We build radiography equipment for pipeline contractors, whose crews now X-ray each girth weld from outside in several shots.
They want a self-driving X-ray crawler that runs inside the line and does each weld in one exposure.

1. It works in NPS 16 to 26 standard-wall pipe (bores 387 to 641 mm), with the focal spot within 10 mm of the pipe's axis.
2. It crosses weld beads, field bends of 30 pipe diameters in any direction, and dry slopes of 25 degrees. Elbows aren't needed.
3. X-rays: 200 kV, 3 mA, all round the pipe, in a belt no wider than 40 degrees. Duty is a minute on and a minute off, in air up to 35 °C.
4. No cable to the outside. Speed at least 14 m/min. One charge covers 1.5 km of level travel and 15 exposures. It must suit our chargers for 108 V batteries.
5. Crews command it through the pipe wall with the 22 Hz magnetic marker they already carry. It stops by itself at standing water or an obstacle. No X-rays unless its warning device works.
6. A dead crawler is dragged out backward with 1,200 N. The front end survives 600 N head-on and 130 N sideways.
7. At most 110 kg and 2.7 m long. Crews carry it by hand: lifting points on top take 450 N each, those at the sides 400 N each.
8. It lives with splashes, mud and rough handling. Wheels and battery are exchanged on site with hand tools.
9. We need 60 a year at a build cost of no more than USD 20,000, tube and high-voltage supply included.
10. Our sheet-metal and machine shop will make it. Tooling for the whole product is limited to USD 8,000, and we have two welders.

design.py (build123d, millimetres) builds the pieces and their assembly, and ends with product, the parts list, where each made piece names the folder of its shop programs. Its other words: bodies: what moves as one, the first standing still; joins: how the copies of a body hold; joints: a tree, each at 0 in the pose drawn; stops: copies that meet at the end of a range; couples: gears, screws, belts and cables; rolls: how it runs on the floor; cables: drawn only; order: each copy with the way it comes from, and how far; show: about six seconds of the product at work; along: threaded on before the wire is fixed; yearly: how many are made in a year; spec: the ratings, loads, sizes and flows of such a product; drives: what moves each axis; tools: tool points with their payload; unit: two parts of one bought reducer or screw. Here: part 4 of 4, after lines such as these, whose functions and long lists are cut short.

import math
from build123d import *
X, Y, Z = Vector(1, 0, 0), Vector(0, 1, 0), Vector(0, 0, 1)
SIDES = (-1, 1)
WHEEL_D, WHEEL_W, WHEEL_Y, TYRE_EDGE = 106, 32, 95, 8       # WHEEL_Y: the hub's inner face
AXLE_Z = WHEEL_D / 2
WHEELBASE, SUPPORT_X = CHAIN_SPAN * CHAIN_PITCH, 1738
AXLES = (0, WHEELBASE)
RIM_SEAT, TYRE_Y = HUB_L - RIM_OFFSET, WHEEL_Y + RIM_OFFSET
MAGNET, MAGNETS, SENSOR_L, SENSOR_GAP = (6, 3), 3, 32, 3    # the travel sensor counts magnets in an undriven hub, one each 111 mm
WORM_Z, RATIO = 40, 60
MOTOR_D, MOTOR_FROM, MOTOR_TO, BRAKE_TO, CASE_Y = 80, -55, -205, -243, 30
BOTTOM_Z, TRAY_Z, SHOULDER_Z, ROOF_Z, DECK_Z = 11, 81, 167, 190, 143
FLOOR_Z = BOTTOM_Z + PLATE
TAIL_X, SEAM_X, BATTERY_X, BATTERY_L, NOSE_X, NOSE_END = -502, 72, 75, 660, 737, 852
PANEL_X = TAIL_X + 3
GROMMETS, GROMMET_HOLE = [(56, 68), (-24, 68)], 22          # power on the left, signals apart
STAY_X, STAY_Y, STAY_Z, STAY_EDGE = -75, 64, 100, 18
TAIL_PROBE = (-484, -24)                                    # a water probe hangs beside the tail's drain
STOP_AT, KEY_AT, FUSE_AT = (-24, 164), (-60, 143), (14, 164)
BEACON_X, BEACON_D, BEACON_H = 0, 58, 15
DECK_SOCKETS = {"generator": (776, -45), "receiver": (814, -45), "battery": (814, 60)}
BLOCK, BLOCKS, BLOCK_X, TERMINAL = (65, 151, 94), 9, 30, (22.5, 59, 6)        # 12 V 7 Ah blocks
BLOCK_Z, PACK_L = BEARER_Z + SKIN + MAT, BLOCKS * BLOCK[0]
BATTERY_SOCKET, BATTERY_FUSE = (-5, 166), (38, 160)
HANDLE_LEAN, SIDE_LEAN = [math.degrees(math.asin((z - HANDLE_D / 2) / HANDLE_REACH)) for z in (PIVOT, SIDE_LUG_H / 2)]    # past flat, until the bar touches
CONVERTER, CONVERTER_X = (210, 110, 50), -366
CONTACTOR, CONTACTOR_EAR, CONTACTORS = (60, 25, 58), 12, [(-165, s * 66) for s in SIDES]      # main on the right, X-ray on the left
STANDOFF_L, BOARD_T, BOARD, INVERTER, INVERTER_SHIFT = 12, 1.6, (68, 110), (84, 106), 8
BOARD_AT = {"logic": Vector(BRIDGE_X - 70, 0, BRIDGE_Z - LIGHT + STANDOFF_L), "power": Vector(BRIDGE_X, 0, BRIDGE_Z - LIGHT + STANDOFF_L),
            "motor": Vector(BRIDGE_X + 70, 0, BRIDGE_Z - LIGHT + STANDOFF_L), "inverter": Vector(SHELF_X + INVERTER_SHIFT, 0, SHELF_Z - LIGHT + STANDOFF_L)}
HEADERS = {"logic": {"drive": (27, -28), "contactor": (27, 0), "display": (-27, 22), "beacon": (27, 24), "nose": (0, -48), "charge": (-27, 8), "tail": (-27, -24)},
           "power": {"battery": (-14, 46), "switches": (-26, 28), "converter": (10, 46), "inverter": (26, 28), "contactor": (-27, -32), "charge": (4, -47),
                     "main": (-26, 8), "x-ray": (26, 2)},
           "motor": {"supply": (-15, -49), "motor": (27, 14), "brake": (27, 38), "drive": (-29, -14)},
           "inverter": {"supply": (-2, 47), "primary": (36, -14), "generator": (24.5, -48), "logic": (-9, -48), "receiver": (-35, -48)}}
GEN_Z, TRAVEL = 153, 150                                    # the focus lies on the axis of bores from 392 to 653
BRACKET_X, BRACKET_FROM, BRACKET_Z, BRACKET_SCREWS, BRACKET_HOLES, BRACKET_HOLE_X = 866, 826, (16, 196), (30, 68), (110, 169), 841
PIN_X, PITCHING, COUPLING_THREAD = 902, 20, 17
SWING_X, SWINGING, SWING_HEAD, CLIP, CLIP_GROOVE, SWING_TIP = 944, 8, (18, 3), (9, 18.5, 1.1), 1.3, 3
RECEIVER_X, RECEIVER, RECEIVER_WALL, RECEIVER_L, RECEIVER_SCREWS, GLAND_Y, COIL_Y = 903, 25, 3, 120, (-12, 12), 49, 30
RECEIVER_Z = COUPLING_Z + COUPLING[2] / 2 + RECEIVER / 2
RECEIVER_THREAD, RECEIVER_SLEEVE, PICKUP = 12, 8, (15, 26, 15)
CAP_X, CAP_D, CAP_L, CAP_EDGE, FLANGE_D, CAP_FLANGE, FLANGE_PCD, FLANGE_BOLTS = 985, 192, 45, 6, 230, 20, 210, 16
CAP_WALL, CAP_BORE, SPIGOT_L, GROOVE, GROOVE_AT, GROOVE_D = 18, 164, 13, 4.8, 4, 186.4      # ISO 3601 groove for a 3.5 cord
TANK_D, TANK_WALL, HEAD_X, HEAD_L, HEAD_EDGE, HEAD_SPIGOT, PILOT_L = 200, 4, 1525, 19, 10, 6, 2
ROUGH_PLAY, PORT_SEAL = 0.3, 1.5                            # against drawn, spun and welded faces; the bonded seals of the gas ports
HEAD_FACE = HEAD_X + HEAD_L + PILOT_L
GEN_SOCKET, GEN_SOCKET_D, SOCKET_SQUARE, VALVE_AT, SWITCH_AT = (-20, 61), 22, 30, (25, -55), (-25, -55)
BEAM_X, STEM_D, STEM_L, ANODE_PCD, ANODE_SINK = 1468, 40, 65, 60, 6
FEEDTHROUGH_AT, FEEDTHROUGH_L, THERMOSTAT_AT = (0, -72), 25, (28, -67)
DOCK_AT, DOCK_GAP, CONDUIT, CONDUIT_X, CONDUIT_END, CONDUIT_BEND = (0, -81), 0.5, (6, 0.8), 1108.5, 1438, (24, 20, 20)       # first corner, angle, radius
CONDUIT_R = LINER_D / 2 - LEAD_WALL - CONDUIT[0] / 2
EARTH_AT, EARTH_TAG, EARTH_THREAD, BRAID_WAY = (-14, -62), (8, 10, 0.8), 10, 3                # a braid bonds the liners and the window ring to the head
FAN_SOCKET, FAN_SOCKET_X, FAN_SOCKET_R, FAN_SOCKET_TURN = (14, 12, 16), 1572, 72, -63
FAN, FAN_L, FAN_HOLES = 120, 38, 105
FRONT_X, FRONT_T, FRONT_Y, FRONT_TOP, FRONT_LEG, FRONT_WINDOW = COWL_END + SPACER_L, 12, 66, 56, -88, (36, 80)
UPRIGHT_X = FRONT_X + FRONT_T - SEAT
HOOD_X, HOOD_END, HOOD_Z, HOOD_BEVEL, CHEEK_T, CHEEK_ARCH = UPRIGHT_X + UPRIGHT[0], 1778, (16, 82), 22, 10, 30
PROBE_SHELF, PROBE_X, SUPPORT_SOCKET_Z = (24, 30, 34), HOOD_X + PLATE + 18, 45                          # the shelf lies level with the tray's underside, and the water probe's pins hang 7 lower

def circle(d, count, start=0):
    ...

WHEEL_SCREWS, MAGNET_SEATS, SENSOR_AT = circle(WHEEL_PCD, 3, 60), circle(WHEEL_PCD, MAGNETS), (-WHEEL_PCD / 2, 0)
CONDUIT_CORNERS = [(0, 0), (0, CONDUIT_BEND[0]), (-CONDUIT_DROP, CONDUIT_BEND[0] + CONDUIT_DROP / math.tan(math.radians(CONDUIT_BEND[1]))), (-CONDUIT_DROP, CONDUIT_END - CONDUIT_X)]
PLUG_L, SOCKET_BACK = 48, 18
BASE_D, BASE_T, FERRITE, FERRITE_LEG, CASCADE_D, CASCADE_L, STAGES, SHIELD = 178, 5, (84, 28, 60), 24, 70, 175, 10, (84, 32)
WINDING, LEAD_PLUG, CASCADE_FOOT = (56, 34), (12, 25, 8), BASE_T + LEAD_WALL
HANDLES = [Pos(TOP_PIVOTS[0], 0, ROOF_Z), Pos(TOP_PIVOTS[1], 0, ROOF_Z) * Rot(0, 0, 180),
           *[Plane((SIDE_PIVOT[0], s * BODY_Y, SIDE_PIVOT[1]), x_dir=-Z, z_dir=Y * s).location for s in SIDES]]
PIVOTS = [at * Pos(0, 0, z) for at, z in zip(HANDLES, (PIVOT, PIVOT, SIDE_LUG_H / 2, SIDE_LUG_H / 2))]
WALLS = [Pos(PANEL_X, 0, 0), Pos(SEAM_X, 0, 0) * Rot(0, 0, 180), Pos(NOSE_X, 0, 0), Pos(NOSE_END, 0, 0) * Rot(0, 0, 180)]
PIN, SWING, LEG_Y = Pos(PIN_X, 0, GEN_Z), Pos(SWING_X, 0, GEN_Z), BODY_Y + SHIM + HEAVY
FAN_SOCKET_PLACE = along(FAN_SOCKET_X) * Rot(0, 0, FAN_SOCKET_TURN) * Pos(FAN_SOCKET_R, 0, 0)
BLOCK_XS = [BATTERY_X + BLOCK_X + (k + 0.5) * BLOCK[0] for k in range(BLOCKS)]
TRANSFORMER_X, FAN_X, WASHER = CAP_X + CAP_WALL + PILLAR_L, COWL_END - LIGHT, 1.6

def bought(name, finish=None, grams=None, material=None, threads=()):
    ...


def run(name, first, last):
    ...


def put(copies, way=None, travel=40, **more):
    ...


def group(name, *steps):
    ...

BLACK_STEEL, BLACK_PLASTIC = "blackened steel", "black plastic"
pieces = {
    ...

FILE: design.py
    # screws without a lock nut go in with medium threadlocker; clamp, limit, jack and tie screws and the coupling pin are greased instead
    **{n: bought(size, "stainless steel") for n, size in {
        "Grip screw": "ISO7380 M6x16", "Cover screw": "ISO7380 M4x6", "Gear case screw": "ISO4762 M6x14", "Torque arm stud": "STUD M6x35", "Torque arm nut": "ISO7040 M6",
        "Chain rail stud": "STUD M4x25", "Chain rail washer": "ISO7089 M4", "Chain rail nut": "ISO10511 M4", "Earth screw": "ISO7380 M4x8", "Cap dowel": "ISO2338 6x20",
        "Housing screw": "ISO7380 M5x12", "Axle screw": "ISO7380 M6x16", "Jack screw": "ISO4017 M6x35", "Jack nut": "CLINCH M6", "Jack lock nut": "ISO4032 M6",
        "Display screw": "ISO7380 M3x8", "Floor stud": "STUD M4x12", "Floor nut": "ISO10511 M4", "Guard nut": "ISO10511 M4", "Standoff": "STANDOFF M3x12", "Board screw": "ISO7380 M3x6",
        "Clinch nut": "CLINCH M5", "Battery clamp screw": "ISO7380 M5x6", "Top lug screw": "ISO7380 M4x16", "Side lug screw": "ISO7380 M4x25", "Lug nut": "CLINCH M4",
        "Bracket screw": "ISO7380 M8x16", "Rail screw": "ISO4762 M5x16", "Clamp washer": "ISO7089 M6", "Coupling screw": "ISO10642 M8x25", "Dowel": "ISO2338 6x10", "Tie bolt": "ISO4762 M6x70",
        "Transistor screw": "ISO4762 M3x10", "Transistor nut": "CLINCH M3", "Receiver screw": "ISO4762 M4x35", "Flange screw": "ISO4762 M6x30", "Socket screw": "ISO7380 M3x8",
        "Transformer screw": "ISO4762 M6x16", "Anode screw": "ISO4762 M5x25", "Radiator screw": "ISO4762 M8x45", "Fan screw": "ISO4762 M4x50", "Fan nut": "ISO10511 M4",
        "Upright screw": "ISO10642 M5x25", "Upright nut": "ISO7040 M5", "Set screw": "ISO4026 M6x12"}.items()},
    **{n: bought(size, BLACK_STEEL) for n, size in {
        "Wheel screw": "ISO4762 M6x16", "Rear clamp bolt": "ISO4017 M6x25", "Rear limit screw": "ISO4762 M6x8", "Generator screw": "ISO4762 M6x25", "Front plate screw": "ISO4762 M6x30",
        "Front limit screw": "ISO4762 M4x8", "Front clamp screw": "ISO4762 M6x25"}.items()},
}


def wheel(n):
    return [f"Wheel rim-{n}", f"Tyre-{n}", *run("Wheel screw", 3 * n - 2, 3 * n)]


def axle_body(k):
    """What turns with the rear (0) or the front (1) axle."""
    ends = (2 * k + 1, 2 * k + 2)
    return [*[c for n in ends for c in wheel(n)], *[f"{name}-{n}" for n in ends for name in ("Drive hub", "Axle washer", "Axle screw", "Axle sleeve", "Axle bearing inner")],
            f"Axle sleeve-{k + 5}", f"Sprocket-{k + 1}", *run("Key", 3 * k + 1, 3 * k + 3)]


GEARMOTOR_PARTS = ["Gear case-1", "Worm wheel-1", "Motor stator-1", "Motor rotor-1", "Motor brake-1"]
TUBE_PARTS, TRANSFORMER_PARTS = ["Tube anode-1", "Tube envelope-1", "Tube cathode-1"], ["Transformer core-1", "Transformer coil-1", "Lead disc-1", "Cascade-1", "Corona shield-1"]
MOTOR_SWITCHES = ["Motor transistor-1", "Freewheel diode-1"]
WALL_NAMES = ("Tail plate-1", "Mid bulkhead-1", "Nose bulkhead-1", "Nose plate-1")
WALL_SEALS = run("Roof seal", 1, 2) + run("Deck seal", 1, 2)
HANDLE_NAMES = ("rear top handle", "front top handle", "right handle", "left handle")
bodies = {
    "car": ["Tray-1"],
    "rear axle": ["Rear axle-1", "Long key-1", "Worm wheel-1", *axle_body(0)],
    "front axle": ["Front axle-1", *axle_body(1)],
    "motor rotor": ["Motor rotor-1"],
    "slide": [*[f"{n}-1" for n in ("Slide plate", "Rear limit screw", "Coupling block", "Receiver case", "Receiver gland")],
              *[c for n in ("Coupling screw", "Coupling bush", "Receiver cap", "Pick-up coil", "Receiver sleeve", "Receiver screw") for c in run(n, 1, 2)]],
    "knuckle": ["Clevis-1", "Coupling pin-1", *run("Swing bush", 1, 2)],
    "generator": [*[f"{n}-1" for n in ("Swing pin", "Swing clip", "Yoke", "End cap", "Cap seal", "Generator socket", "Socket seal", "Gauge", "Gauge glass", "Fill valve", "Pressure switch",
                                       "Tank flange", "Tank tube", "Tank head", "Rear lead liner", "Window ring", "Front lead liner", "Anode seal", "Feedthrough", "Thermostat", "Radiator",
                                       "Radiator screw", "Air duct", "Vent ring", "Cowl", "Fan frame", "Front plate", "Generator plug", "Docking plug", "Conduit", "Earth tag", "Earth screw", "Cap dowel", "Fan socket")],
                  *[c for n in ("Generator screw", "Socket screw", "Pillar", "Transformer screw", "Anode screw", "Spacer bar", "Fan screw", "Fan nut", "Plate spacer", "Front plate screw")
                    for c in run(n, 1, 4)],
                  *run("Flange screw", 1, FLANGE_BOLTS), *run("Port seal", 1, 3), *run("Lead plug", 1, 3), *run("Front clamp screw", 1, 2), *run("Clamp washer", 3, 4), *TUBE_PARTS, *TRANSFORMER_PARTS],
    "fan": ["Fan rotor-1"],
    "support": ["Support hood-1", "Probe shelf-1", "Support axle-1", "Water probe-1", "Support socket-1", "Lead plug-4", "Travel sensor-1", "Sensor nut-1", "Small panel nut-3",
                *[c for n in ("Upright", "Front limit screw", "Support cheek", "Set screw", "Idler washer") for c in run(n, 1, 2)],
                *run("Upright screw", 1, 4), *run("Upright nut", 1, 4), *run("Idler bearing inner", 1, 4), *run("Axle screw", 5, 6)],
    "right support wheel": ["Idler hub-1", *run("Magnet", 1, MAGNETS), *run("Idler bearing outer", 1, 2), *wheel(5)],
    "left support wheel": ["Idler hub-2", *run("Magnet", MAGNETS + 1, 2 * MAGNETS), *run("Idler bearing outer", 3, 4), *wheel(6)],
    **{name: [f"Handle-{k + 1}"] for k, name in enumerate(HANDLE_NAMES)},
}

joins = [
    # TIG: the chassis, the bracket, the battery box's feet and sleeves, the support's box and the gas tank
    *[[c, "Tray-1", "weld"] for c in (*WALL_NAMES, *run("Bearer", 1, 3), *run("Cable stay", 1, 2), *run("Tail arm", 1, 2), *run("Weld nut", 1, 4))],
    *[[c, wall, "weld"] for k, wall in enumerate(WALL_NAMES) for c in run("Cover boss", 2 * k + 1, 2 * k + 2)],
    ["Nut bar-1", "Nose bracket-1", "weld"], *[[c, "Battery pan-1", "weld"] for c in run("Battery foot", 1, 4) + run("Tie sleeve", 1, 2) + run("Tie web", 1, 2) + run("Hood post", 1, 4)],
    *[[f"Tie web-{n}", f"Tie sleeve-{n}", "weld"] for n in (1, 2)], ["Chain hood-1", "Nose bulkhead-1", "weld"],
    *[[c, wall, "weld"] for c, wall in zip(run("Box anchor", 1, 2), WALL_NAMES[1:])],
    *[[c, "Support hood-1", "weld"] for c in run("Support cheek", 1, 2) + ["Probe shelf-1"]],
    ["Tank flange-1", "Tank tube-1", "weld"], ["Tank head-1", "Tank tube-1", "weld"],
    *[[f"Tyre-{n}", f"Wheel rim-{n}", "overmould"] for n in range(1, 7)],
    *[[f"Lip seal-{n}", f"Bearing housing-{n}", "press"] for n in range(1, 5)],
    *[[c, leg, "press"] for c in run("Dowel", 1, 4) for leg in ("Nose bracket-1", "Tray-1")],
    *[[c, "Coupling block-1", "press"] for c in run("Coupling bush", 1, 2)], *[[c, "Clevis-1", "press"] for c in run("Swing bush", 1, 2)], ["Swing clip-1", "Swing pin-1", "snap"],
    ["Cap dowel-1", "Tank flange-1", "press"], ["Conduit-1", "Rear lead liner-1", "solder"], ["Docking plug-1", "Conduit-1", "crimp"],
    *[[f"Magnet-{k + 1}", f"Idler hub-{k // MAGNETS + 1}", "glue"] for k in range(2 * MAGNETS)],
    *[[f"Axle bearing inner-{n}", "Rear axle-1" if n < 3 else "Front axle-1", "press"] for n in range(1, 5)],
    *[[f"Idler bearing outer-{n}", f"Idler hub-{(n + 1) // 2}", "press"] for n in range(1, 5)],
    *[[f"Standoff-{n}", "Board bridge-1" if n < 13 else "Inverter shelf-1", "press"] for n in range(1, 17)],
    *[[f"Transistor nut-{n}", "Inverter shelf-1" if n < 5 else "Board bridge-1", "press"] for n in range(1, 7)],
    *[[c, "Inverter board-1", "solder"] for c in run("Bridge transistor", 1, 4)], *[[c, "Motor board-1", "solder"] for c in MOTOR_SWITCHES],
    *[[c, "Battery pan-1", "press"] for c in run("Clinch nut", 1, 2)],
    *[[c, "Battery hood-1", "press"] for c in run("Lug nut", 1, 8)],
    *[[c, "Tray-1", "press"] for c in run("Lug nut", 9, 16) + run("Floor stud", 1, 18) + run("Chain rail stud", 1, 3) + ["Torque arm stud-1"]],
    *[[c, "Nose bulkhead-1", "press"] for c in run("Jack nut", 1, 2)],
    *[[c, "Receiver case-1", "glue"] for c in run("Pick-up coil", 1, 2) + run("Receiver cap", 1, 2)],
    *[[c, "Tray-1", "glue"] for c in run("Edge seal", 1, 2)],
    *[[seal, wall, "glue"] for seal, wall in zip(WALL_SEALS, WALL_NAMES)],
    *[[c, "Battery pan-1", "glue"] for c in ("Battery mat-1", *run("Side pad", 1, 2))],
    *[[c, "Battery clamp-1", "glue"] for c in ("Clamp pad-1", *run("End pad", 1, 2))],
    *[[c, "Battery hood-1", "glue"] for c in ("Terminal liner-1", "Clamp pad-2", *run("Stop rail", 1, 2))],
    ["Grip sleeve-1", "Grip bar-1", "press"],
    # neutral silicone joins the row of liners end to end, and fills the gap between them and the tank's wall; the sleeve is clocked by the end cap while it cures
    ["Front lead liner-1", "Tank head-1", "glue"], *[[c, "Window ring-1", "glue"] for c in ("Rear lead liner-1", "Front lead liner-1")],
    ["Vent ring-1", "Tank head-1", "glue"], ["Air duct-1", "Radiator-1", "glue"], ["Fan socket-1", "Air duct-1", "glue"],
]


def hinge(name, parent, at, axis, **more):
    return {"name": name, "type": "hinge", "on": parent, "moves": name, "at": list(at), "axis": list(axis), **more}


joints = [
    hinge("rear axle", "car", (AXLES[0], 0, AXLE_Z), Y),
    hinge("front axle", "car", (AXLES[1], 0, AXLE_Z), Y),
    hinge("motor rotor", "car", (0, 0, AXLE_Z + WORM_Z), X),
    {"name": "rear slide", "type": "slide", "on": "car", "moves": "slide", "at": [BRACKET_X, 0, GEN_Z], "axis": [0, 0, 1], "range": [0, TRAVEL], "holds_by": ["Slide plate-1", "Nose bracket-1"]},
    # the support's wheels set both angles: they follow the pipe's wall
    {**hinge("coupling", "slide", PIN.position, Y, range=[-PITCHING, PITCHING]), "moves": "knuckle"},
    {**hinge("swing", "knuckle", SWING.position, Z, range=[-SWINGING, SWINGING]), "moves": "generator"},
    {"name": "front slide", "type": "slide", "on": "generator", "moves": "support", "at": [UPRIGHT_X, 0, GEN_Z], "axis": [0, 0, -1], "range": [0, TRAVEL], "after": {"rear slide": TRAVEL},
     "holds_by": ["Upright-1", "Front plate-1"]},
    hinge("fan", "generator", (FAN_X - FAN_L / 2, 0, GEN_Z), X),
    hinge("right support wheel", "support", (SUPPORT_X, -TYRE_Y - WHEEL_W / 2, AXLE_Z), Y),
    hinge("left support wheel", "support", (SUPPORT_X, TYRE_Y + WHEEL_W / 2, AXLE_Z), Y),
    *[hinge(name, "car", at.position, -at.y_axis.direction, range=swing, holds_by="hand")
      for name, at, swing in zip(HANDLE_NAMES, PIVOTS, [[0, 180 + 2 * HANDLE_LEAN]] * 2 + [[-SIDE_LEAN, 90]] * 2)],
]


def fit_axle(k, name):
    """Steps that bring the rear (0) or the front (1) axle into the tray, with its bearings and hubs."""
    steps = [put(f"Clamp ring-{2 * k + 1}", Z, 80), put(f"Clamp ring-{2 * k + 2}", Z, 80), put(name, Y, 260), put(f"Key-{3 * k + 3}", X, 8), put(f"Sprocket-{k + 1}", -Y, 90), put(f"Axle sleeve-{k + 5}", -Y, 70)]
    for n, s in zip((2 * k + 1, 2 * k + 2), SIDES):
        steps += [group(f"housing {n}", put(f"Bearing housing-{n}"), put(f"Lip seal-{n}", Y * -s, 30), put(f"Wave washer-{n}", Y * -s, 20),
                        put([f"Axle bearing inner-{n}", f"Axle bearing outer-{n}"], Y * -s, 20)),
                  put(f"@housing {n}", Y * s, 60), put(run("Housing screw", 4 * n - 3, 4 * n), Y * s, 15), put(f"Axle sleeve-{n}", Y * s, 45),
                  put(f"Key-{3 * k + 1 + (s > 0)}", X, 8), put(f"Drive hub-{n}", Y * s, 30), put(f"Axle washer-{n}", Y * s, 10), put(f"Axle screw-{n}", Y * s, 25)]
    return steps


def fit_wheel(n):    # the tyre isn't pushed on: it is moulded and cured on its rim
    out = Y * SIDES[(n + 1) % 2]
    return [group(f"wheel {n}", put(f"Wheel rim-{n}"), put(f"Tyre-{n}", out, 40)), put(f"@wheel {n}", out, 40), put(run("Wheel screw", 3 * n - 2, 3 * n), out, 25)]


def fit_idler(n):
    out = Y * SIDES[n - 1]
    return [group(f"idler {n}", put(f"Idler hub-{n}"), put(run("Magnet", MAGNETS * (n - 1) + 1, MAGNETS * n), -out, 10),
                  *[put([f"Idler bearing inner-{k}", f"Idler bearing outer-{k}"], out, 25) for k in (2 * n - 1, 2 * n)]),
            put(f"@idler {n}", out, 30), put(f"Idler washer-{n}", out, 10), put(f"Axle screw-{n + 4}", out, 25), *fit_wheel(n + 4)]


def fit_handle(n):
    at = HANDLES[n - 1]
    out, across = at.z_axis.direction, at.y_axis.direction
    screws = (run("Top lug screw", 1, 8) + run("Side lug screw", 1, 8))[4 * n - 4:4 * n]
    lugs = (run("Handle lug", 1, 4) + run("Side lug", 1, 4))[2 * n - 2:2 * n]
    return [group(f"handle {n}", put(f"Handle-{n}"), put(lugs[0], across, 18), put(lugs[1], -across, 18)),
            put(f"@handle {n}", out, 20), put(screws, out, 25)]


def fit_wall(k):
    room = WALLS[k].x_axis.direction
    extras = {"Mid bulkhead-1": [put("Box anchor-1", -room, 10)], "Nose bulkhead-1": [put("Box anchor-2", -room, 10), put(run("Jack nut", 1, 2), room, 10), put("Chain hood-1", room, 10)]}
    return [group(f"wall {k + 1}", put(WALL_NAMES[k]), put(run("Cover boss", 2 * k + 1, 2 * k + 2), room, 10), *extras.get(WALL_NAMES[k], [])), put(f"@wall {k + 1}", Z, 90)]


order = [
    put("Tray-1"), put(run("Floor stud", 1, 18) + run("Chain rail stud", 1, 3) + ["Torque arm stud-1"], -Z, 20), put(run("Lug nut", 9, 12) + run("Weld nut", 1, 2), Y, 10), put(run("Lug nut", 13, 16) + run("Weld nut", 3, 4), -Y, 10),
    *[step for k in range(4) for step in fit_wall(k)], put(run("Bearer", 1, 3) + run("Cable stay", 1, 2), Z, 90), put("Tail arm-1", -Y, 20), put("Tail arm-2", Y, 20),
    group("grip", put("Grip bar-1"), put("Grip sleeve-1", Y, 190)), put("@grip", Z, 40), put("Grip screw-1", -Y, 25), put("Grip screw-2", Y, 25),
    put("Edge seal-1", -Y, 10), put("Edge seal-2", Y, 10), put(WALL_SEALS, Z, 110), put(run("Grommet", 1, 6), X, 12),
    group("bracket", put("Nose bracket-1"), put("Nut bar-1", -X, 40)), put("@bracket", X, 50), put(run("Bracket shim", 1, 2), -X, 30),
    *[put(run(name, 2 * k + 1, 2 * k + 2), Y * s, 20) for name in ("Bracket screw", "Dowel") for k, s in enumerate(SIDES)],
    group("gearmotor", put(GEARMOTOR_PARTS), put("Torque arm-1", Y, 20), put(run("Gear case screw", 1, 4), Y, 20)),
    # the gearmotor lies loose until the axle has found its place; only then is its arm made fast
    put("Buffer sleeve-1", Z, 40), put("Torque buffer-1", Z, 40), put("@gearmotor", Z, 200),
    group("rear axle", put("Rear axle-1"), put("Long key-1", X, 8)), *fit_axle(0, "@rear axle"), put("Torque buffer-2", Z, 30), put("Buffer washer-1", Z, 20), put("Torque arm nut-1", Z, 20),
    put("Chain rail-1", Z, 90), put(run("Chain rail washer", 1, 3), Z, 10), put(run("Chain rail nut", 1, 3), Z, 10), *fit_axle(1, "Front axle-1"), put("Chain-1", in_place="wound"),
    # the jack screws push the front housings forward until the upper run sags 8 to 10 with the lower one on its rail, and take the chain's pull
    *[step for n in (1, 2) for step in (group(f"jack {n}", put(f"Jack screw-{n}"), put(f"Jack lock nut-{n}", X, 35)), put(f"@jack {n}", -X, 25))],
    put("Chain guard-1", Z, 90), put(run("Guard nut", 1, 2), Z, 15),
    *[step for n in range(1, 5) for step in fit_wheel(n)], *fit_handle(3), *fit_handle(4),

    put("Water probe-2", -Z, 20), put("Small panel nut-4", Z, 30), put("Panel gasket-1", -X, 10), put(["Display case-1", "Display keypad-1", "Display window-1"], -X, 40), put(run("Display screw", 1, 4), X, 15),
    put(["Converter-1", *run("Contactor", 1, 2)], Z, 190), put(run("Floor nut", 1, 4) + run("Floor nut", 13, 16), Z, 60),
    group("motor board", put("Motor board-1"), put(MOTOR_SWITCHES, -Z, 15)),
    group("board bridge", put("Board bridge-1"), put(run("Standoff", 1, 12) + run("Transistor nut", 5, 6), -Z, 15), put(run("Insulator", 5, 6), Z, 15),
          put("@motor board", Z, 20), put(["Logic board-1", "Power board-1"], Z, 20), put(run("Board screw", 1, 12) + run("Transistor screw", 5, 6), Z, 20)),
    put("@board bridge", Z, 190), put(run("Floor nut", 5, 8), Z, 15),
    put("Stop button-1", -X, 45), put("Panel nut-6", X, 40), put(["Key switch-1", "Switch key-1"], -X, 45), put("Panel nut-7", X, 40), put("Fuse holder-1", -X, 45), put("Small panel nut-1", X, 40),
    group("inverter shelf", put("Inverter shelf-1"), put(run("Standoff", 13, 16) + run("Transistor nut", 1, 4), -Z, 15)), put("@inverter shelf", Z, 140), put(run("Floor nut", 9, 12), Z, 15),
    *[put(c, Z, 60) for c in run("Insulator", 1, 4)], group("inverter board", put("Inverter board-1"), put(run("Bridge transistor", 1, 4), -Z, 15)),
    put("@inverter board", Z, 60), put(run("Board screw", 13, 16) + run("Transistor screw", 1, 4), Z, 20),
    group("tail cover", put("Tail cover-1"), put(["Beacon-1", "Sounder-1"], Z, 25), put("Panel nut-5", -Z, 20)), put("@tail cover", Z, 120), put(run("Cover screw", 1, 4), Z, 15),
    group("nose cover", put("Nose cover-1"), put(run("Panel socket", 1, 3), Z, 25), put(run("Panel nut", 1, 3), -Z, 25)), put("@nose cover", Z, 70), put(run("Cover screw", 5, 8), Z, 15),

    put(run("Guide rail", 1, 2), X, 20), put(run("Rail screw", 1, 6), X, 25),
    group("rear slide", put("Slide plate-1"), put("Coupling block-1", X, 20), put(run("Coupling screw", 1, 2), -X, 35), put("Coupling bush-1", -Y, 15), put("Coupling bush-2", Y, 15)),
    put("@rear slide", X, 30), put("Rear limit screw-1", -X, 25), put(run("Clamp washer", 1, 2), X, 10), put(run("Rear clamp bolt", 1, 2), X, 30),

    group("end cap", put("End cap-1"), put("Cap seal-1", X, 20),
          group("socket", put("Generator socket-1"), put("Socket seal-1", X, 30)), put("@socket", -X, 30), put(run("Socket screw", 1, 4), -X, 15),
          put(run("Port seal", 1, 2), -X, 10), put(["Gauge-1", "Gauge glass-1"], -X, 20), put("Fill valve-1", -X, 20), put(["Pressure switch-1", *run("Pillar", 1, 4)], X, 70),
          put(TRANSFORMER_PARTS, X, 90), put(run("Transformer screw", 1, 4), X, 25)),
    group("cowl", put("Cowl-1"), put(["Fan frame-1", "Fan rotor-1"], -X, 130), put(run("Fan screw", 1, 4), X, 55), put(run("Fan nut", 1, 4), -X, 20)),
    group("sleeve", put("Rear lead liner-1"), group("conduit", put("Conduit-1"), put("Docking plug-1", -X, 15)), put("@conduit", -X, 400)),
    group("generator", put("Tank tube-1"), put("Tank flange-1", -X, 20), put("Tank head-1", X, 20), put("Cap dowel-1", -X, 15), put("Earth tag-1", -X, 490), put("Earth screw-1", -X, 490),
          put("Front lead liner-1", -X, 490), put("Window ring-1", -X, 460), put("Port seal-3", X, 10), put(["Feedthrough-1", "Thermostat-1"], X, 40), put("Lead plug-1", -X, 490), put("@sleeve", -X, 410),
          group("tube", put(TUBE_PARTS), put("Anode seal-1", X, 80)), put("@tube", -X, 560), put(run("Anode screw", 1, 4), X, 35),
          put("@end cap", -X, 260), put(run("Flange screw", 1, FLANGE_BOLTS), -X, 35), put(run("Spacer bar", 1, 4), X, 20), put("Lead plug-2", X, 15), put("Radiator-1", X, 130), put("Radiator screw-1", X, 50),
          put("Air duct-1", X, 120), put("Vent ring-1", X, 140), put("Fan socket-1", FAN_SOCKET_PLACE.x_axis.direction, 30),
          # the fan is plugged in while the cowl still stands 130 out
          put("Lead plug-3", X, 15), put("@cowl", X, 130), put(run("Plate spacer", 1, 4), X, 10), put("Front plate-1", X, 20), put(run("Front plate screw", 1, 4), X, 40),
          group("clevis", put("Clevis-1"), put("Swing bush-1", -Z, 15), put("Swing bush-2", Z, 15)),
          group("yoke", put("Yoke-1"), put("@clevis", -X, 30), put("Swing pin-1", Z, 55), put("Swing clip-1", -X, 15)), put("@yoke", -X, 40), put(run("Generator screw", 1, 4), -X, 30)),
    put("@generator", X, 50), put("Coupling pin-1", -Y, 90),
    group("receiver", put("Receiver case-1"), put("Pick-up coil-1", -Y, 55), put("Pick-up coil-2", Y, 55), put("Receiver gland-1", Z, 10), put("Receiver cap-1", -Y, 12), put("Receiver cap-2", Y, 12)),
    put("@receiver", Z, 50), put(run("Receiver sleeve", 1, 2), Z, 25), put(run("Receiver screw", 1, 2), Z, 45),
    group("support", put("Support hood-1"), put("Support cheek-1", -Y, 20), put("Support cheek-2", Y, 20), put("Probe shelf-1", -Z, 40),
          put(run("Upright", 1, 2), -X, 10), put(run("Upright screw", 1, 4), -X, 30), put(run("Upright nut", 1, 4), X, 12),
          put("Water probe-1", -Z, 20), put("Support socket-1", -X, 20), put("Small panel nut-3", X, 40), put("Travel sensor-1", -Y, 40), put("Sensor nut-1", Y, 20),
          put("Support axle-1", Y, 230), put(run("Set screw", 1, 2), -Z, 30), put(run("Front limit screw", 1, 2), Z, 15), *fit_idler(1), *fit_idler(2)),
    put("@support", X, 30), put(run("Clamp washer", 3, 4), X, 10), put(run("Front clamp screw", 1, 2), X, 30), put("Lead plug-4", -X, 12),

    group("battery hood", put("Battery hood-1"), put([*run("Lug nut", 1, 8), "Terminal liner-1", "Clamp pad-2", *run("Stop rail", 1, 2)], -Z, 10), *fit_handle(1), *fit_handle(2)),
    group("battery clamp", put("Battery clamp-1"), put(["Clamp pad-1", *run("End pad", 1, 2)], -Z, 110)),
    group("battery box", put("Battery pan-1"), put(run("Battery foot", 1, 4), -Z, 10), put(run("Tie sleeve", 1, 2), Z, 110), put(run("Tie web", 1, 2) + run("Hood post", 1, 4), Z, 110), put(run("Clinch nut", 1, 2), -Z, 10),
          put("Panel socket-4", X, 25), put("Panel nut-4", -X, 25), put("Fuse holder-2", X, 40), put("Small panel nut-2", -X, 40), put("Battery mat-1", Z, 120), put(run("Side pad", 1, 2), Z, 120),
          *[put(c, Z, 120) for c in run("Battery block", 1, BLOCKS)], put("@battery clamp", Z, 120), put(run("Battery clamp screw", 1, 2), Z, 15),
          put(run("Tie bolt", 1, 2), Z, 120), put("@battery hood", Z, 120), put(run("Cover screw", 9, 12), Z, 15)),
    put("@battery box", Z, 130), put("Plug-4", X, 15), put(run("Plug", 1, 3), Z, 15), put("Generator plug-1", -X, 10),
]


def cable(d, finish, body, *corners):
    """A cable that runs straight from corner to corner and bends at 3.3 diameters."""
    points = [Vector(c) for c in corners]
    ways = [(b - a).normalized() for a, b in zip(points, points[1:])]
    through = [(points[0], ways[0])]
    for p, a, b in zip(points[1:], ways, ways[1:]):
        reach = 3.3 * d * math.tan(math.radians(a.get_angle(b)) / 2)
        through += [(p - a * reach, a), (p + b * reach, b)]
    return {"d": d, "finish": finish, "through": [[body, list(p), list(w)] for p, w in (*through, (points[-1], ways[-1]))]}


def riser(board, name, z, pin=0):
    """From a keyed header on a board straight up to z."""
    x, y = HEADERS[board][name]
    foot = BOARD_AT[board] + Vector(x, y + pin, BOARD_T + 0.5)
    return [foot, Vector(foot.X, foot.Y, z)]


def in_tail_stay(side, off=0):
    return [(STAY_X + x, side * STAY_Y + off, STAY_Z) for x in (-25, 25)]

def under_battery(k, off, floor_y, drop=0):
    """Through both bulkheads' grommets; between them the trunk lies on the floor, and gives slack to either room."""
    (y, z), low = GROMMETS[k], FLOOR_Z + 4
    return [(SEAM_X - 20, y + off, z), (SEAM_X + 18, y + off, z), (SEAM_X + 80, floor_y, low), (NOSE_X - 80, floor_y, low), (NOSE_X - 18, y + off, z - drop)]


def in_generator(d, finish, *corners):
    return cable(d, finish, "generator", *[(x, y, GEN_Z + z) for x, y, z in corners])


def coiled(body, place, radius, pitch, turns):
    """Points of a coiled lead, four to a turn."""
    coil = Helix(pitch, pitch * turns, radius).moved(place)
    return [[body, list(coil @ (k / (4 * turns))), list(coil % (k / (4 * turns)))] for k in range(4 * turns + 1)]


# Supply rails; the battery floats, and the cables' braids bond tank, car and battery box through the plugs' shells
#   108 V, 12 A fuse: nine blocks in series > battery fuse > battery socket > battery cable, on doubled poles > deck socket > 2 x 2.5 mm2 > power board
#       > main contactor > two branch fuses. Tail fuse, key switch and stop button carry only its coil's 37 mA; it cuts the motor, the brake's release and the X-rays.
#   108 V, 8.5 A at most: power board > converter.   108 V, 7 A: X-ray contactor > 2 x 1.5 mm2 > inverter board. The contactor's coil hangs on the inverter's side,
#       so it closes only when 47 ohm have charged the capacitors. The car stands while it exposes, so the two don't add.
#   24 V, 33 A: converter > 2 x 4 mm2 > motor board > drive lead > logic board.   5 V, 40 mA: regulator on the logic board.
# Loads and inputs
#   motor (13 A): motor board, motor lead. A shunt limits it to 30 A, so the rail stays up; over 20 A for two seconds the controller stops and backs out.
#   travel sensor: support's lead > feedthrough > generator cable > signal trunk > logic board. The tyres slip at about 14 A, so an obstacle shows here:
#       with no pulse in the time that 0.3 m should take, the controller stops and backs out. It also counts the way driven in.
#   brake (0.5 A): motor board, brake lead.
#   transformer (square wave of 20 kHz, 9 A rms, 730 W; trip at 25 A): full bridge on the inverter board > deck socket > generator cable, on doubled poles > generator socket.
#       Its cascade rectifies, and feeds the tube's cathode through sprung contacts. The current returns through anode, tank, pillars and the mA shunt.
#   kV and mA come back through generator cable and signal trunk. The controller holds the keyed-in 100 to 200 kV by the bridge's phase shift,
#       and the 3 mA by the filament driver (24 V, 0.9 A, with its own choke and freewheel diode), which preheats. Like the fan, the driver returns through a core
#       and a switch of its own, which the controller pulses: the ground core, against which kV and mA are read, carries only the 10 mA of their amplifiers.
#       At 210 kV a comparator darkens the bridge and drops the contactor, and latches, whatever the program does.
#   fan (0.75 A): 24 V through the signal trunk, the generator cable, the feedthrough and a plug of its own. The feedthrough's poles: 24 V, fan, interlock, water, travel, ground.
#   pressure switch and thermostat: by the same way, in series with the bridge's optocouplers and the contactor's pilot relay. These return through a switch
#       that is on only while the beacon draws current, and for five minutes at most by a timer of its own.
#   battery's voltage, as a frequency, and X-ray contactor stuck: an optocoupler each on the power board > charge lead > logic board. From the voltage at rest and the
#       counted current it knows the charge left, and turns back while that is still twice what the way out takes, plus a tenth of the battery.
#   pick-up coils, an input each: coiled lead > inverter board > screened cores of the signal trunk > band-pass for the marker's 22 Hz on the logic board.
#       The upright coil announces the marker; the one that lies along the pipe passes through zero right under it, and its phase tells on which side it is. So the motor has no encoder.
#   front water probe: support's lead > feedthrough > generator cable, then the same.   tail's water probe, display, beacon and sounder: logic board, a lead each.
SHEATH, RED_WIRE, BLUE_WIRE, SIGNAL = "black rubber", "red plastic", "blue plastic", "grey plastic"
LEADS = ((1, RED_WIRE), (-1, BLUE_WIRE))
TAB_Y, TAB_Z = TERMINAL[1], BLOCK_Z + BLOCK[2] + 4
BOX_END, BACKS, CONVERTER_END = BATTERY_X + BATTERY_L, PANEL_X + 32, CONVERTER_X + CONVERTER[0] / 2
PINS, PLUG_TOP, MOTOR_TOP = CAP_X + CAP_WALL + 4, DECK_Z + PLUG_L, AXLE_Z + WORM_Z + MOTOR_D / 2
SOCKET_PINS, CONVERTER_Z, COIL_MIDDLE = DECK_Z - SOCKET_BACK, FLOOR_Z + 34, TRANSFORMER_X - FERRITE[2] / 2
LOOP_Z, FEEDTHROUGH_X, OUTER_PINS = SOCKET_PINS + 2, HEAD_FACE + PORT_SEAL, HEAD_FACE + PORT_SEAL + 8
INNER_LEAD_X, OUTER_LEAD_X, FAN_LEAD_X = FEEDTHROUGH_X - FEEDTHROUGH_L - LEAD_PLUG[1], OUTER_PINS + LEAD_PLUG[1], FAN_SOCKET_X + FAN_SOCKET[2] + LEAD_PLUG[1]
BRAID_AT, FAN_SOCKET_YZ = (EARTH_AT[0], EARTH_AT[1] - EARTH_TAG[1]), circle(2 * FAN_SOCKET_R, 1, FAN_SOCKET_TURN)[0]
PROBE_LOOP_X, IN_HOOD_X = (FRONT_X + FRONT_T + HOOD_X) / 2, HOOD_X + 9.5
cables = [
    # in the battery box
    *[cable(3, RED_WIRE, "car", (a + TERMINAL[0], TAB_Y, TAB_Z), (b - TERMINAL[0], TAB_Y, TAB_Z)) for a, b in zip(BLOCK_XS, BLOCK_XS[1:])],
    cable(3, BLUE_WIRE, "car", (BLOCK_XS[0] - TERMINAL[0], TAB_Y, TAB_Z), (BLOCK_XS[0] - TERMINAL[0], 28, TAB_Z), (703, 28, TAB_Z), (703, -8, 168), (BOX_END - SOCKET_BACK, -8, 168)),
    cable(3, RED_WIRE, "car", (BLOCK_XS[-1] + TERMINAL[0], TAB_Y, TAB_Z), (693, TAB_Y, TAB_Z), (693, *BATTERY_FUSE), (BOX_END - 32, *BATTERY_FUSE)),
    cable(3, RED_WIRE, "car", (706, BATTERY_FUSE[0] - 4.5, BATTERY_FUSE[1]), (706, -2, 163), (BOX_END - SOCKET_BACK, -2, 163)),
    # the loops over the nose: battery; generator, whose bow pays out the slide's whole lift; receiver
    cable(9, SHEATH, "car", (BOX_END + PLUG_L, *BATTERY_SOCKET), (DECK_SOCKETS["battery"][0], *BATTERY_SOCKET), (DECK_SOCKETS["battery"][0], BATTERY_SOCKET[0], 227),
          (*DECK_SOCKETS["battery"], 227), (*DECK_SOCKETS["battery"], PLUG_TOP)),
    {"d": 10, "finish": SHEATH, "through": [["generator", [CAP_X - PLUG_L, GEN_SOCKET[0], GEN_Z + GEN_SOCKET[1]], [-1, 0, 0]], ["slide", [866, -27, 236], [-1, -0.25, 0.35]],
                                            ["car", [808, -76, 269], [-0.7, -0.65, 0.2]], ["car", [768, -86, 256], [-0.7, 0.25, -0.65]], ["car", [764, -58, 221], [0.6, 0.6, -0.5]],
                                            ["car", [*DECK_SOCKETS["generator"], PLUG_TOP], [0, 0, -1]]]},
    {"d": 4, "finish": SHEATH, "through": [["slide", [RECEIVER_X, GLAND_Y, RECEIVER_Z + RECEIVER / 2 + 14], [0, 0, 1]], ["slide", [RECEIVER_X - 16, GLAND_Y, 234], [-1, 0, 0]],
                                           *coiled("car", Plane((843, 14, 212), x_dir=Z, z_dir=(-0.15, -1, 0)).location, 13, 8, 7), ["car", [*DECK_SOCKETS["receiver"], PLUG_TOP], [0, 0, -1]]]},
    # trunks under the battery: power on the left, signals through the bearers; in the nose they rise behind the shelf's wall
    cable(7, SHEATH, "car", *riser("power", "battery", 134), (-200, 68, 134), *in_tail_stay(1, 3.3), *under_battery(0, 3.3, 62, 2), (NOSE_X + 17, 59.3, 66), (NOSE_X + 17, 59.3, LOOP_Z),
          (DECK_SOCKETS["battery"][0] - 7, 59.3, LOOP_Z)),
    cable(6, SHEATH, "car", *riser("power", "inverter", 122), (-200, 59, 122), *in_tail_stay(1, -3.7), *under_battery(0, -3.7, 52), (NOSE_X + 18, 52.3, 68), (NOSE_X + 18, 52.3, 122),
          *riser("inverter", "supply", 122)[::-1]),
    cable(6, SIGNAL, "car", *riser("logic", "nose", 140), (-190, -62, 140), *in_tail_stay(-1), (0, -44, 100), (48, -38, 84), (56, -24, 68), *under_battery(1, 0, -16)[1:], (NOSE_X + 16, *GROMMETS[1]),
          (NOSE_X + 16, GROMMETS[1][0], 120), *riser("inverter", "logic", 120)[::-1]),
    # in the tail
    cable(3, RED_WIRE, "car", *riser("power", "switches", FUSE_AT[1], 2), (-440, FUSE_AT[0] + 2, FUSE_AT[1]), (BACKS, FUSE_AT[0] + 2, FUSE_AT[1])),
    cable(3, RED_WIRE, "car", (BACKS, FUSE_AT[0] - 2, FUSE_AT[1]), (-448, FUSE_AT[0] - 2, FUSE_AT[1]), (-448, KEY_AT[0] - 4, KEY_AT[1]), (BACKS, KEY_AT[0] - 4, KEY_AT[1])),
    cable(3, RED_WIRE, "car", (BACKS, KEY_AT[0] + 4, KEY_AT[1]), (-454, KEY_AT[0] + 4, KEY_AT[1]), (-454, STOP_AT[0] - 4, STOP_AT[1]), (BACKS + 2, STOP_AT[0] - 4, STOP_AT[1])),
    cable(3, RED_WIRE, "car", *riser("power", "switches", STOP_AT[1] + 4, -2), (-440, STOP_AT[0] + 4, STOP_AT[1] + 4), (BACKS + 2, STOP_AT[0] + 4, STOP_AT[1] + 4)),
    cable(6, SHEATH, "car", *riser("power", "converter", 112), (-236, 70, 112), (-236, 70, CONVERTER_Z), (-236, 20, CONVERTER_Z), (CONVERTER_END, 20, CONVERTER_Z)),
    cable(7, SHEATH, "car", *riser("motor", "supply", 122), (-236, -70, 122), (-236, -70, CONVERTER_Z), (-236, -20, CONVERTER_Z), (CONVERTER_END, -20, CONVERTER_Z)),
    *[cable(7, SHEATH, "car", *riser("power", name, 168), (x + 15, s * 75, 168), (x + 15, s * 75, FLOOR_Z + CONTACTOR[2])) for name, (x, _), s in zip(("main", "x-ray"), CONTACTORS, SIDES)],
    cable(7, SHEATH, "car", *riser("motor", "motor", 158), (MOTOR_TO + 20, 0, 158), (MOTOR_TO + 20, 0, MOTOR_TOP)),
    cable(4, SHEATH, "car", *riser("motor", "brake", 148), (BRAKE_TO + 18, 22, 148), (BRAKE_TO + 18, 22, MOTOR_TOP - 7)),
    cable(5, SIGNAL, "car", *riser("logic", "drive", 124), *riser("motor", "drive", 124)[::-1]),
    cable(4, SIGNAL, "car", *riser("logic", "contactor", 110), *riser("power", "contactor", 110)[::-1]),
    cable(3, SIGNAL, "car", *riser("logic", "charge", 117), *riser("power", "charge", 117)[::-1]),
    cable(4, SIGNAL, "car", *riser("logic", "display", 106), (PANEL_X + 25.2, HEADERS["logic"]["display"][1], 106)),
    # down between the display and the bridge to the tail's water probe
    cable(2, SIGNAL, "car", *riser("logic", "tail", 98), (-468.5, TAIL_PROBE[1], 98), (-468.5, TAIL_PROBE[1], 40), (*TAIL_PROBE, 40), (*TAIL_PROBE, BOTTOM_Z + 16)),
    cable(4, SIGNAL, "car", *riser("logic", "beacon", 156), (-160, 24, 156), (BEACON_X, 0, 156), (BEACON_X, 0, ROOF_Z - 14)),
    # in the nose box; the leads to the deck lie in loops above the shelf's roof, so that the cover lifts far enough to unplug them
    *[cable(2.5, colour, "car", *[p + X * 2 * s for p in riser("inverter", "primary", 110)], (838.5 + 2 * s, -76 - 2 * s, 110), (776 - 3 * s, -76 - 2 * s, LOOP_Z), (776 - 3 * s, -51, LOOP_Z))
      for s, colour in LEADS],
    cable(3, SIGNAL, "car", *riser("inverter", "generator", 114), (827, -69, 114), (776, -69, LOOP_Z), (776, -52, LOOP_Z)),
    cable(3, SIGNAL, "car", *riser("inverter", "receiver", 107), (767.5, -26, 107), (794, -26, 112), (794, -45, LOOP_Z), (807, -45, LOOP_Z)),
    # in the receiver
    *[cable(1, colour, "slide", *[(RECEIVER_X + s * x, y, RECEIVER_Z + z) for x, y, z in corners]) for s, colour in LEADS for corners in (
        [(6, PICKUP[1] / 2 - COIL_Y, 0), (8.5, 0, 0), (8.5, GLAND_Y + 0.7, 0), (0.7, GLAND_Y + 0.7, 0), (0.7, GLAND_Y + 0.7, RECEIVER / 2 + 14)],
        [(0.7, COIL_Y + PICKUP[1] / 2, 0), (0.7, GLAND_Y - 0.7, 0), (0.7, GLAND_Y - 0.7, RECEIVER / 2 + 14)])],
    # in the generator: primary, signals and pressure switch to the high-voltage unit
    in_generator(5, SHEATH, (PINS, -15, 59), (COIL_MIDDLE, -15, 59), (COIL_MIDDLE, -7, 27)),
    in_generator(4, SIGNAL, (PINS, -24, 63), (TRANSFORMER_X, -24, 63)),
    *[in_generator(2, colour, *[(x, SWITCH_AT[0] + 7 * s, SWITCH_AT[1]) for x in (CAP_X + CAP_WALL + 24, TRANSFORMER_X)]) for s, colour in LEADS],
    # from the docking plug a screened lead of six cores of 0.14 mm2 runs through the conduit, and taut across the beam's window to the feedthrough
    in_generator(4, SIGNAL, *[(CONDUIT_X + z, 0, DOCK_AT[1] + y) for y, z in CONDUIT_CORNERS[:-1]], (1468, 0, -CONDUIT_R), (1490, *FEEDTHROUGH_AT), (INNER_LEAD_X, *FEEDTHROUGH_AT)),
    # earth braid of 1.5 mm2: from the tag to the cup, and from the cup to the sleeve, soldered to both; on its way it lies bare in silver epoxy on the window ring
    in_generator(1.5, "copper", (HEAD_X - EARTH_TAG[2], *BRAID_AT), (1508, *BRAID_AT), (1508, BRAID_AT[0], -91.2)),
    in_generator(1.5, "copper", *[(BEAM_X + x, -6, z) for x, z in ((34, -91.4), (25, -91.4), (20, -92.6), (-20, -92.6), (-25, -91.4), (-36, -91.4))]),
    # under the cowl: from the outer plug to the thermostat's tabs and the fan's socket; the fan's own lead, 280 long, lies half round the duct
    *[in_generator(1.5, colour, *[(x, y, z + s) for x, y, z in corners]) for s, colour in LEADS for corners in (
        [(OUTER_LEAD_X, 3, -75), (1587, 3, -75), (1587, 14, -77), (1565, 14, -77), (1565, *THERMOSTAT_AT), (HEAD_FACE + 11, *THERMOSTAT_AT)],
        [(OUTER_LEAD_X, 1, -70), (1594, 1, -70), (1594, 18, -71), (1580, 18, -71), (1580, 27.4, -67)],
        [(FAN_LEAD_X, *FAN_SOCKET_YZ), (1620, *FAN_SOCKET_YZ), *[(1620 + s, y, z) for y, z in circle(174, 15, -50)[:7]], (1620 + s, -12, 69), (FAN_X - FAN_L, -12, 69)])],
    # the support's lead leaves by the lowest vent and lies close under the cowl; its loop between the uprights pays out the front slide's lift, and it ends in a plug
    {"d": 3, "finish": SHEATH, "through": [
        *in_generator(3, SHEATH, (OUTER_LEAD_X, -3, -73), (1592, -3, -73), (1592, -24, -68), (1550, -24, -68), (1550, -24, -99), (1580, -16, -99),
                      (PROBE_LOOP_X, -14, -99), (PROBE_LOOP_X, -14, 10), (PROBE_LOOP_X, 14, 10), (PROBE_LOOP_X, 14, -5))["through"],
        *cable(3, SHEATH, "support", (PROBE_LOOP_X, 14, 70), (PROBE_LOOP_X, 14, SUPPORT_SOCKET_Z), (1662, 23, SUPPORT_SOCKET_Z), (1662, 0, SUPPORT_SOCKET_Z),
               (HOOD_X - 3 - LEAD_PLUG[1], 0, SUPPORT_SOCKET_Z))["through"]]},
    # in the support's hood: probe and travel sensor to its socket
    cable(2.5, SHEATH, "support", (PROBE_X, 0, BOTTOM_Z + 16), (PROBE_X, 0, SUPPORT_SOCKET_Z), (HOOD_X + 12, 0, SUPPORT_SOCKET_Z)),
    cable(2.5, SHEATH, "support", *[(SUPPORT_X + SENSOR_AT[0], y, AXLE_Z) for y in (SENSOR_L + SENSOR_GAP - WHEEL_Y, -42)], *[(IN_HOOD_X, y, SUPPORT_SOCKET_Z) for y in (-22, -6)]),
]

product = {
    "name": "X-ray pipeline crawler",
    "yearly": 60,
    "pieces": pieces,
    "bodies": bodies,
    "joins": joins,
    "joints": joints,
    "stops": [{"joint": "rear slide", "at": 0, "between": ["Rear limit screw-1", "Nose bracket-1"]},
              {"joint": "rear slide", "at": TRAVEL, "between": ["Slide plate-1", "Rear clamp bolt-1"]},
              {"joint": "front slide", "at": 0, "between": ["Upright-1", "Front clamp screw-1"]},
              {"joint": "front slide", "at": TRAVEL, "between": ["Front limit screw-1", "Front clamp screw-1"]},
              *[{"joint": "coupling", "at": s * PITCHING, "between": ["Clevis-1", "Coupling block-1"]} for s in SIDES],
              *[{"joint": "swing", "at": s * SWINGING, "between": ["Yoke-1", "Clevis-1"]} for s in SIDES],
              {"joint": "right handle", "at": 90, "between": ["Handle-3", "Side lug-1"]},
              {"joint": "left handle", "at": 90, "between": ["Handle-4", "Side lug-3"]}],
    "couples": [{"follows": "motor rotor", "drive": "rear axle", "ratio": RATIO, "between": ["Motor rotor-1", "Worm wheel-1"], "unit": True},
                {"follows": "front axle", "drive": "rear axle", "between": ["Sprocket-2", "Sprocket-1"], "belt": "Chain-1"}],
    "drives": [{"joint": "rear axle", "by": ["Motor stator-1", "Motor rotor-1"], "rated": 28, "peak": 45, "speed": 300, "brake": True},
               {"joint": "fan", "by": ["Fan frame-1", "Fan rotor-1"], "rated": 0.025, "peak": 0.05, "speed": 25800}],
    "tools": [{"on": "Tube anode-1", "at": [BEAM_X, 0, GEN_Z], "payload_kg": 0}],
    "rolls": {"along": [1, 0, 0], "driven_by": "rear axle",
              "wheels": [["rear axle", "Tyre-1"], ["rear axle", "Tyre-2"], ["front axle", "Tyre-3"], ["front axle", "Tyre-4"], ["right support wheel", "Tyre-5"], ["left support wheel", "Tyre-6"]]},
    "cables": cables,
    "order": order,
    "show": [{"move": {"rear slide": 100, "front slide": 100}, "seconds": 1.2},
             {"move": {"rear axle": 540, "swing": SWINGING / 2}, "seconds": 1.8},
             {"move": {"fan": 1440}, "light": True, "seconds": 1, "steady": True},
             {"move": {"rear axle": 0, "swing": 0}, "seconds": 1.8},
             {"move": {"rear slide": 0, "front slide": 0, "rear top handle": 90, "front top handle": 90}, "seconds": 1}],
    "spec": {"grams": 90000, "size": [2412, 258, 268], "volts": 108,
             # skidded up a slope and out of the pipe by its grip; the car lifted by either pair of handles; run into an obstacle until the tyres slip;
             # the support's wheels scrubbed sideways in a bend; the gas; the drive's peak
             "loads": [{"on": "Grip bar-1", "newtons": 1200, "way": [-1, 0, 0]}, *[{"on": c, "newtons": 450, "way": [0, 0, 1]} for c in run("Handle", 1, 2)],
                       *[{"on": c, "newtons": 400, "way": [0, 0, 1]} for c in run("Handle", 3, 4)], {"on": "Support hood-1", "newtons": 600, "way": [-1, 0, 0]},
                       {"on": "Support hood-1", "newtons": 130, "way": [0, 1, 0]}, {"in": "Tank tube-1", "bar": 5}, {"joint": "rear axle", "newton_metres": 45}]},
}
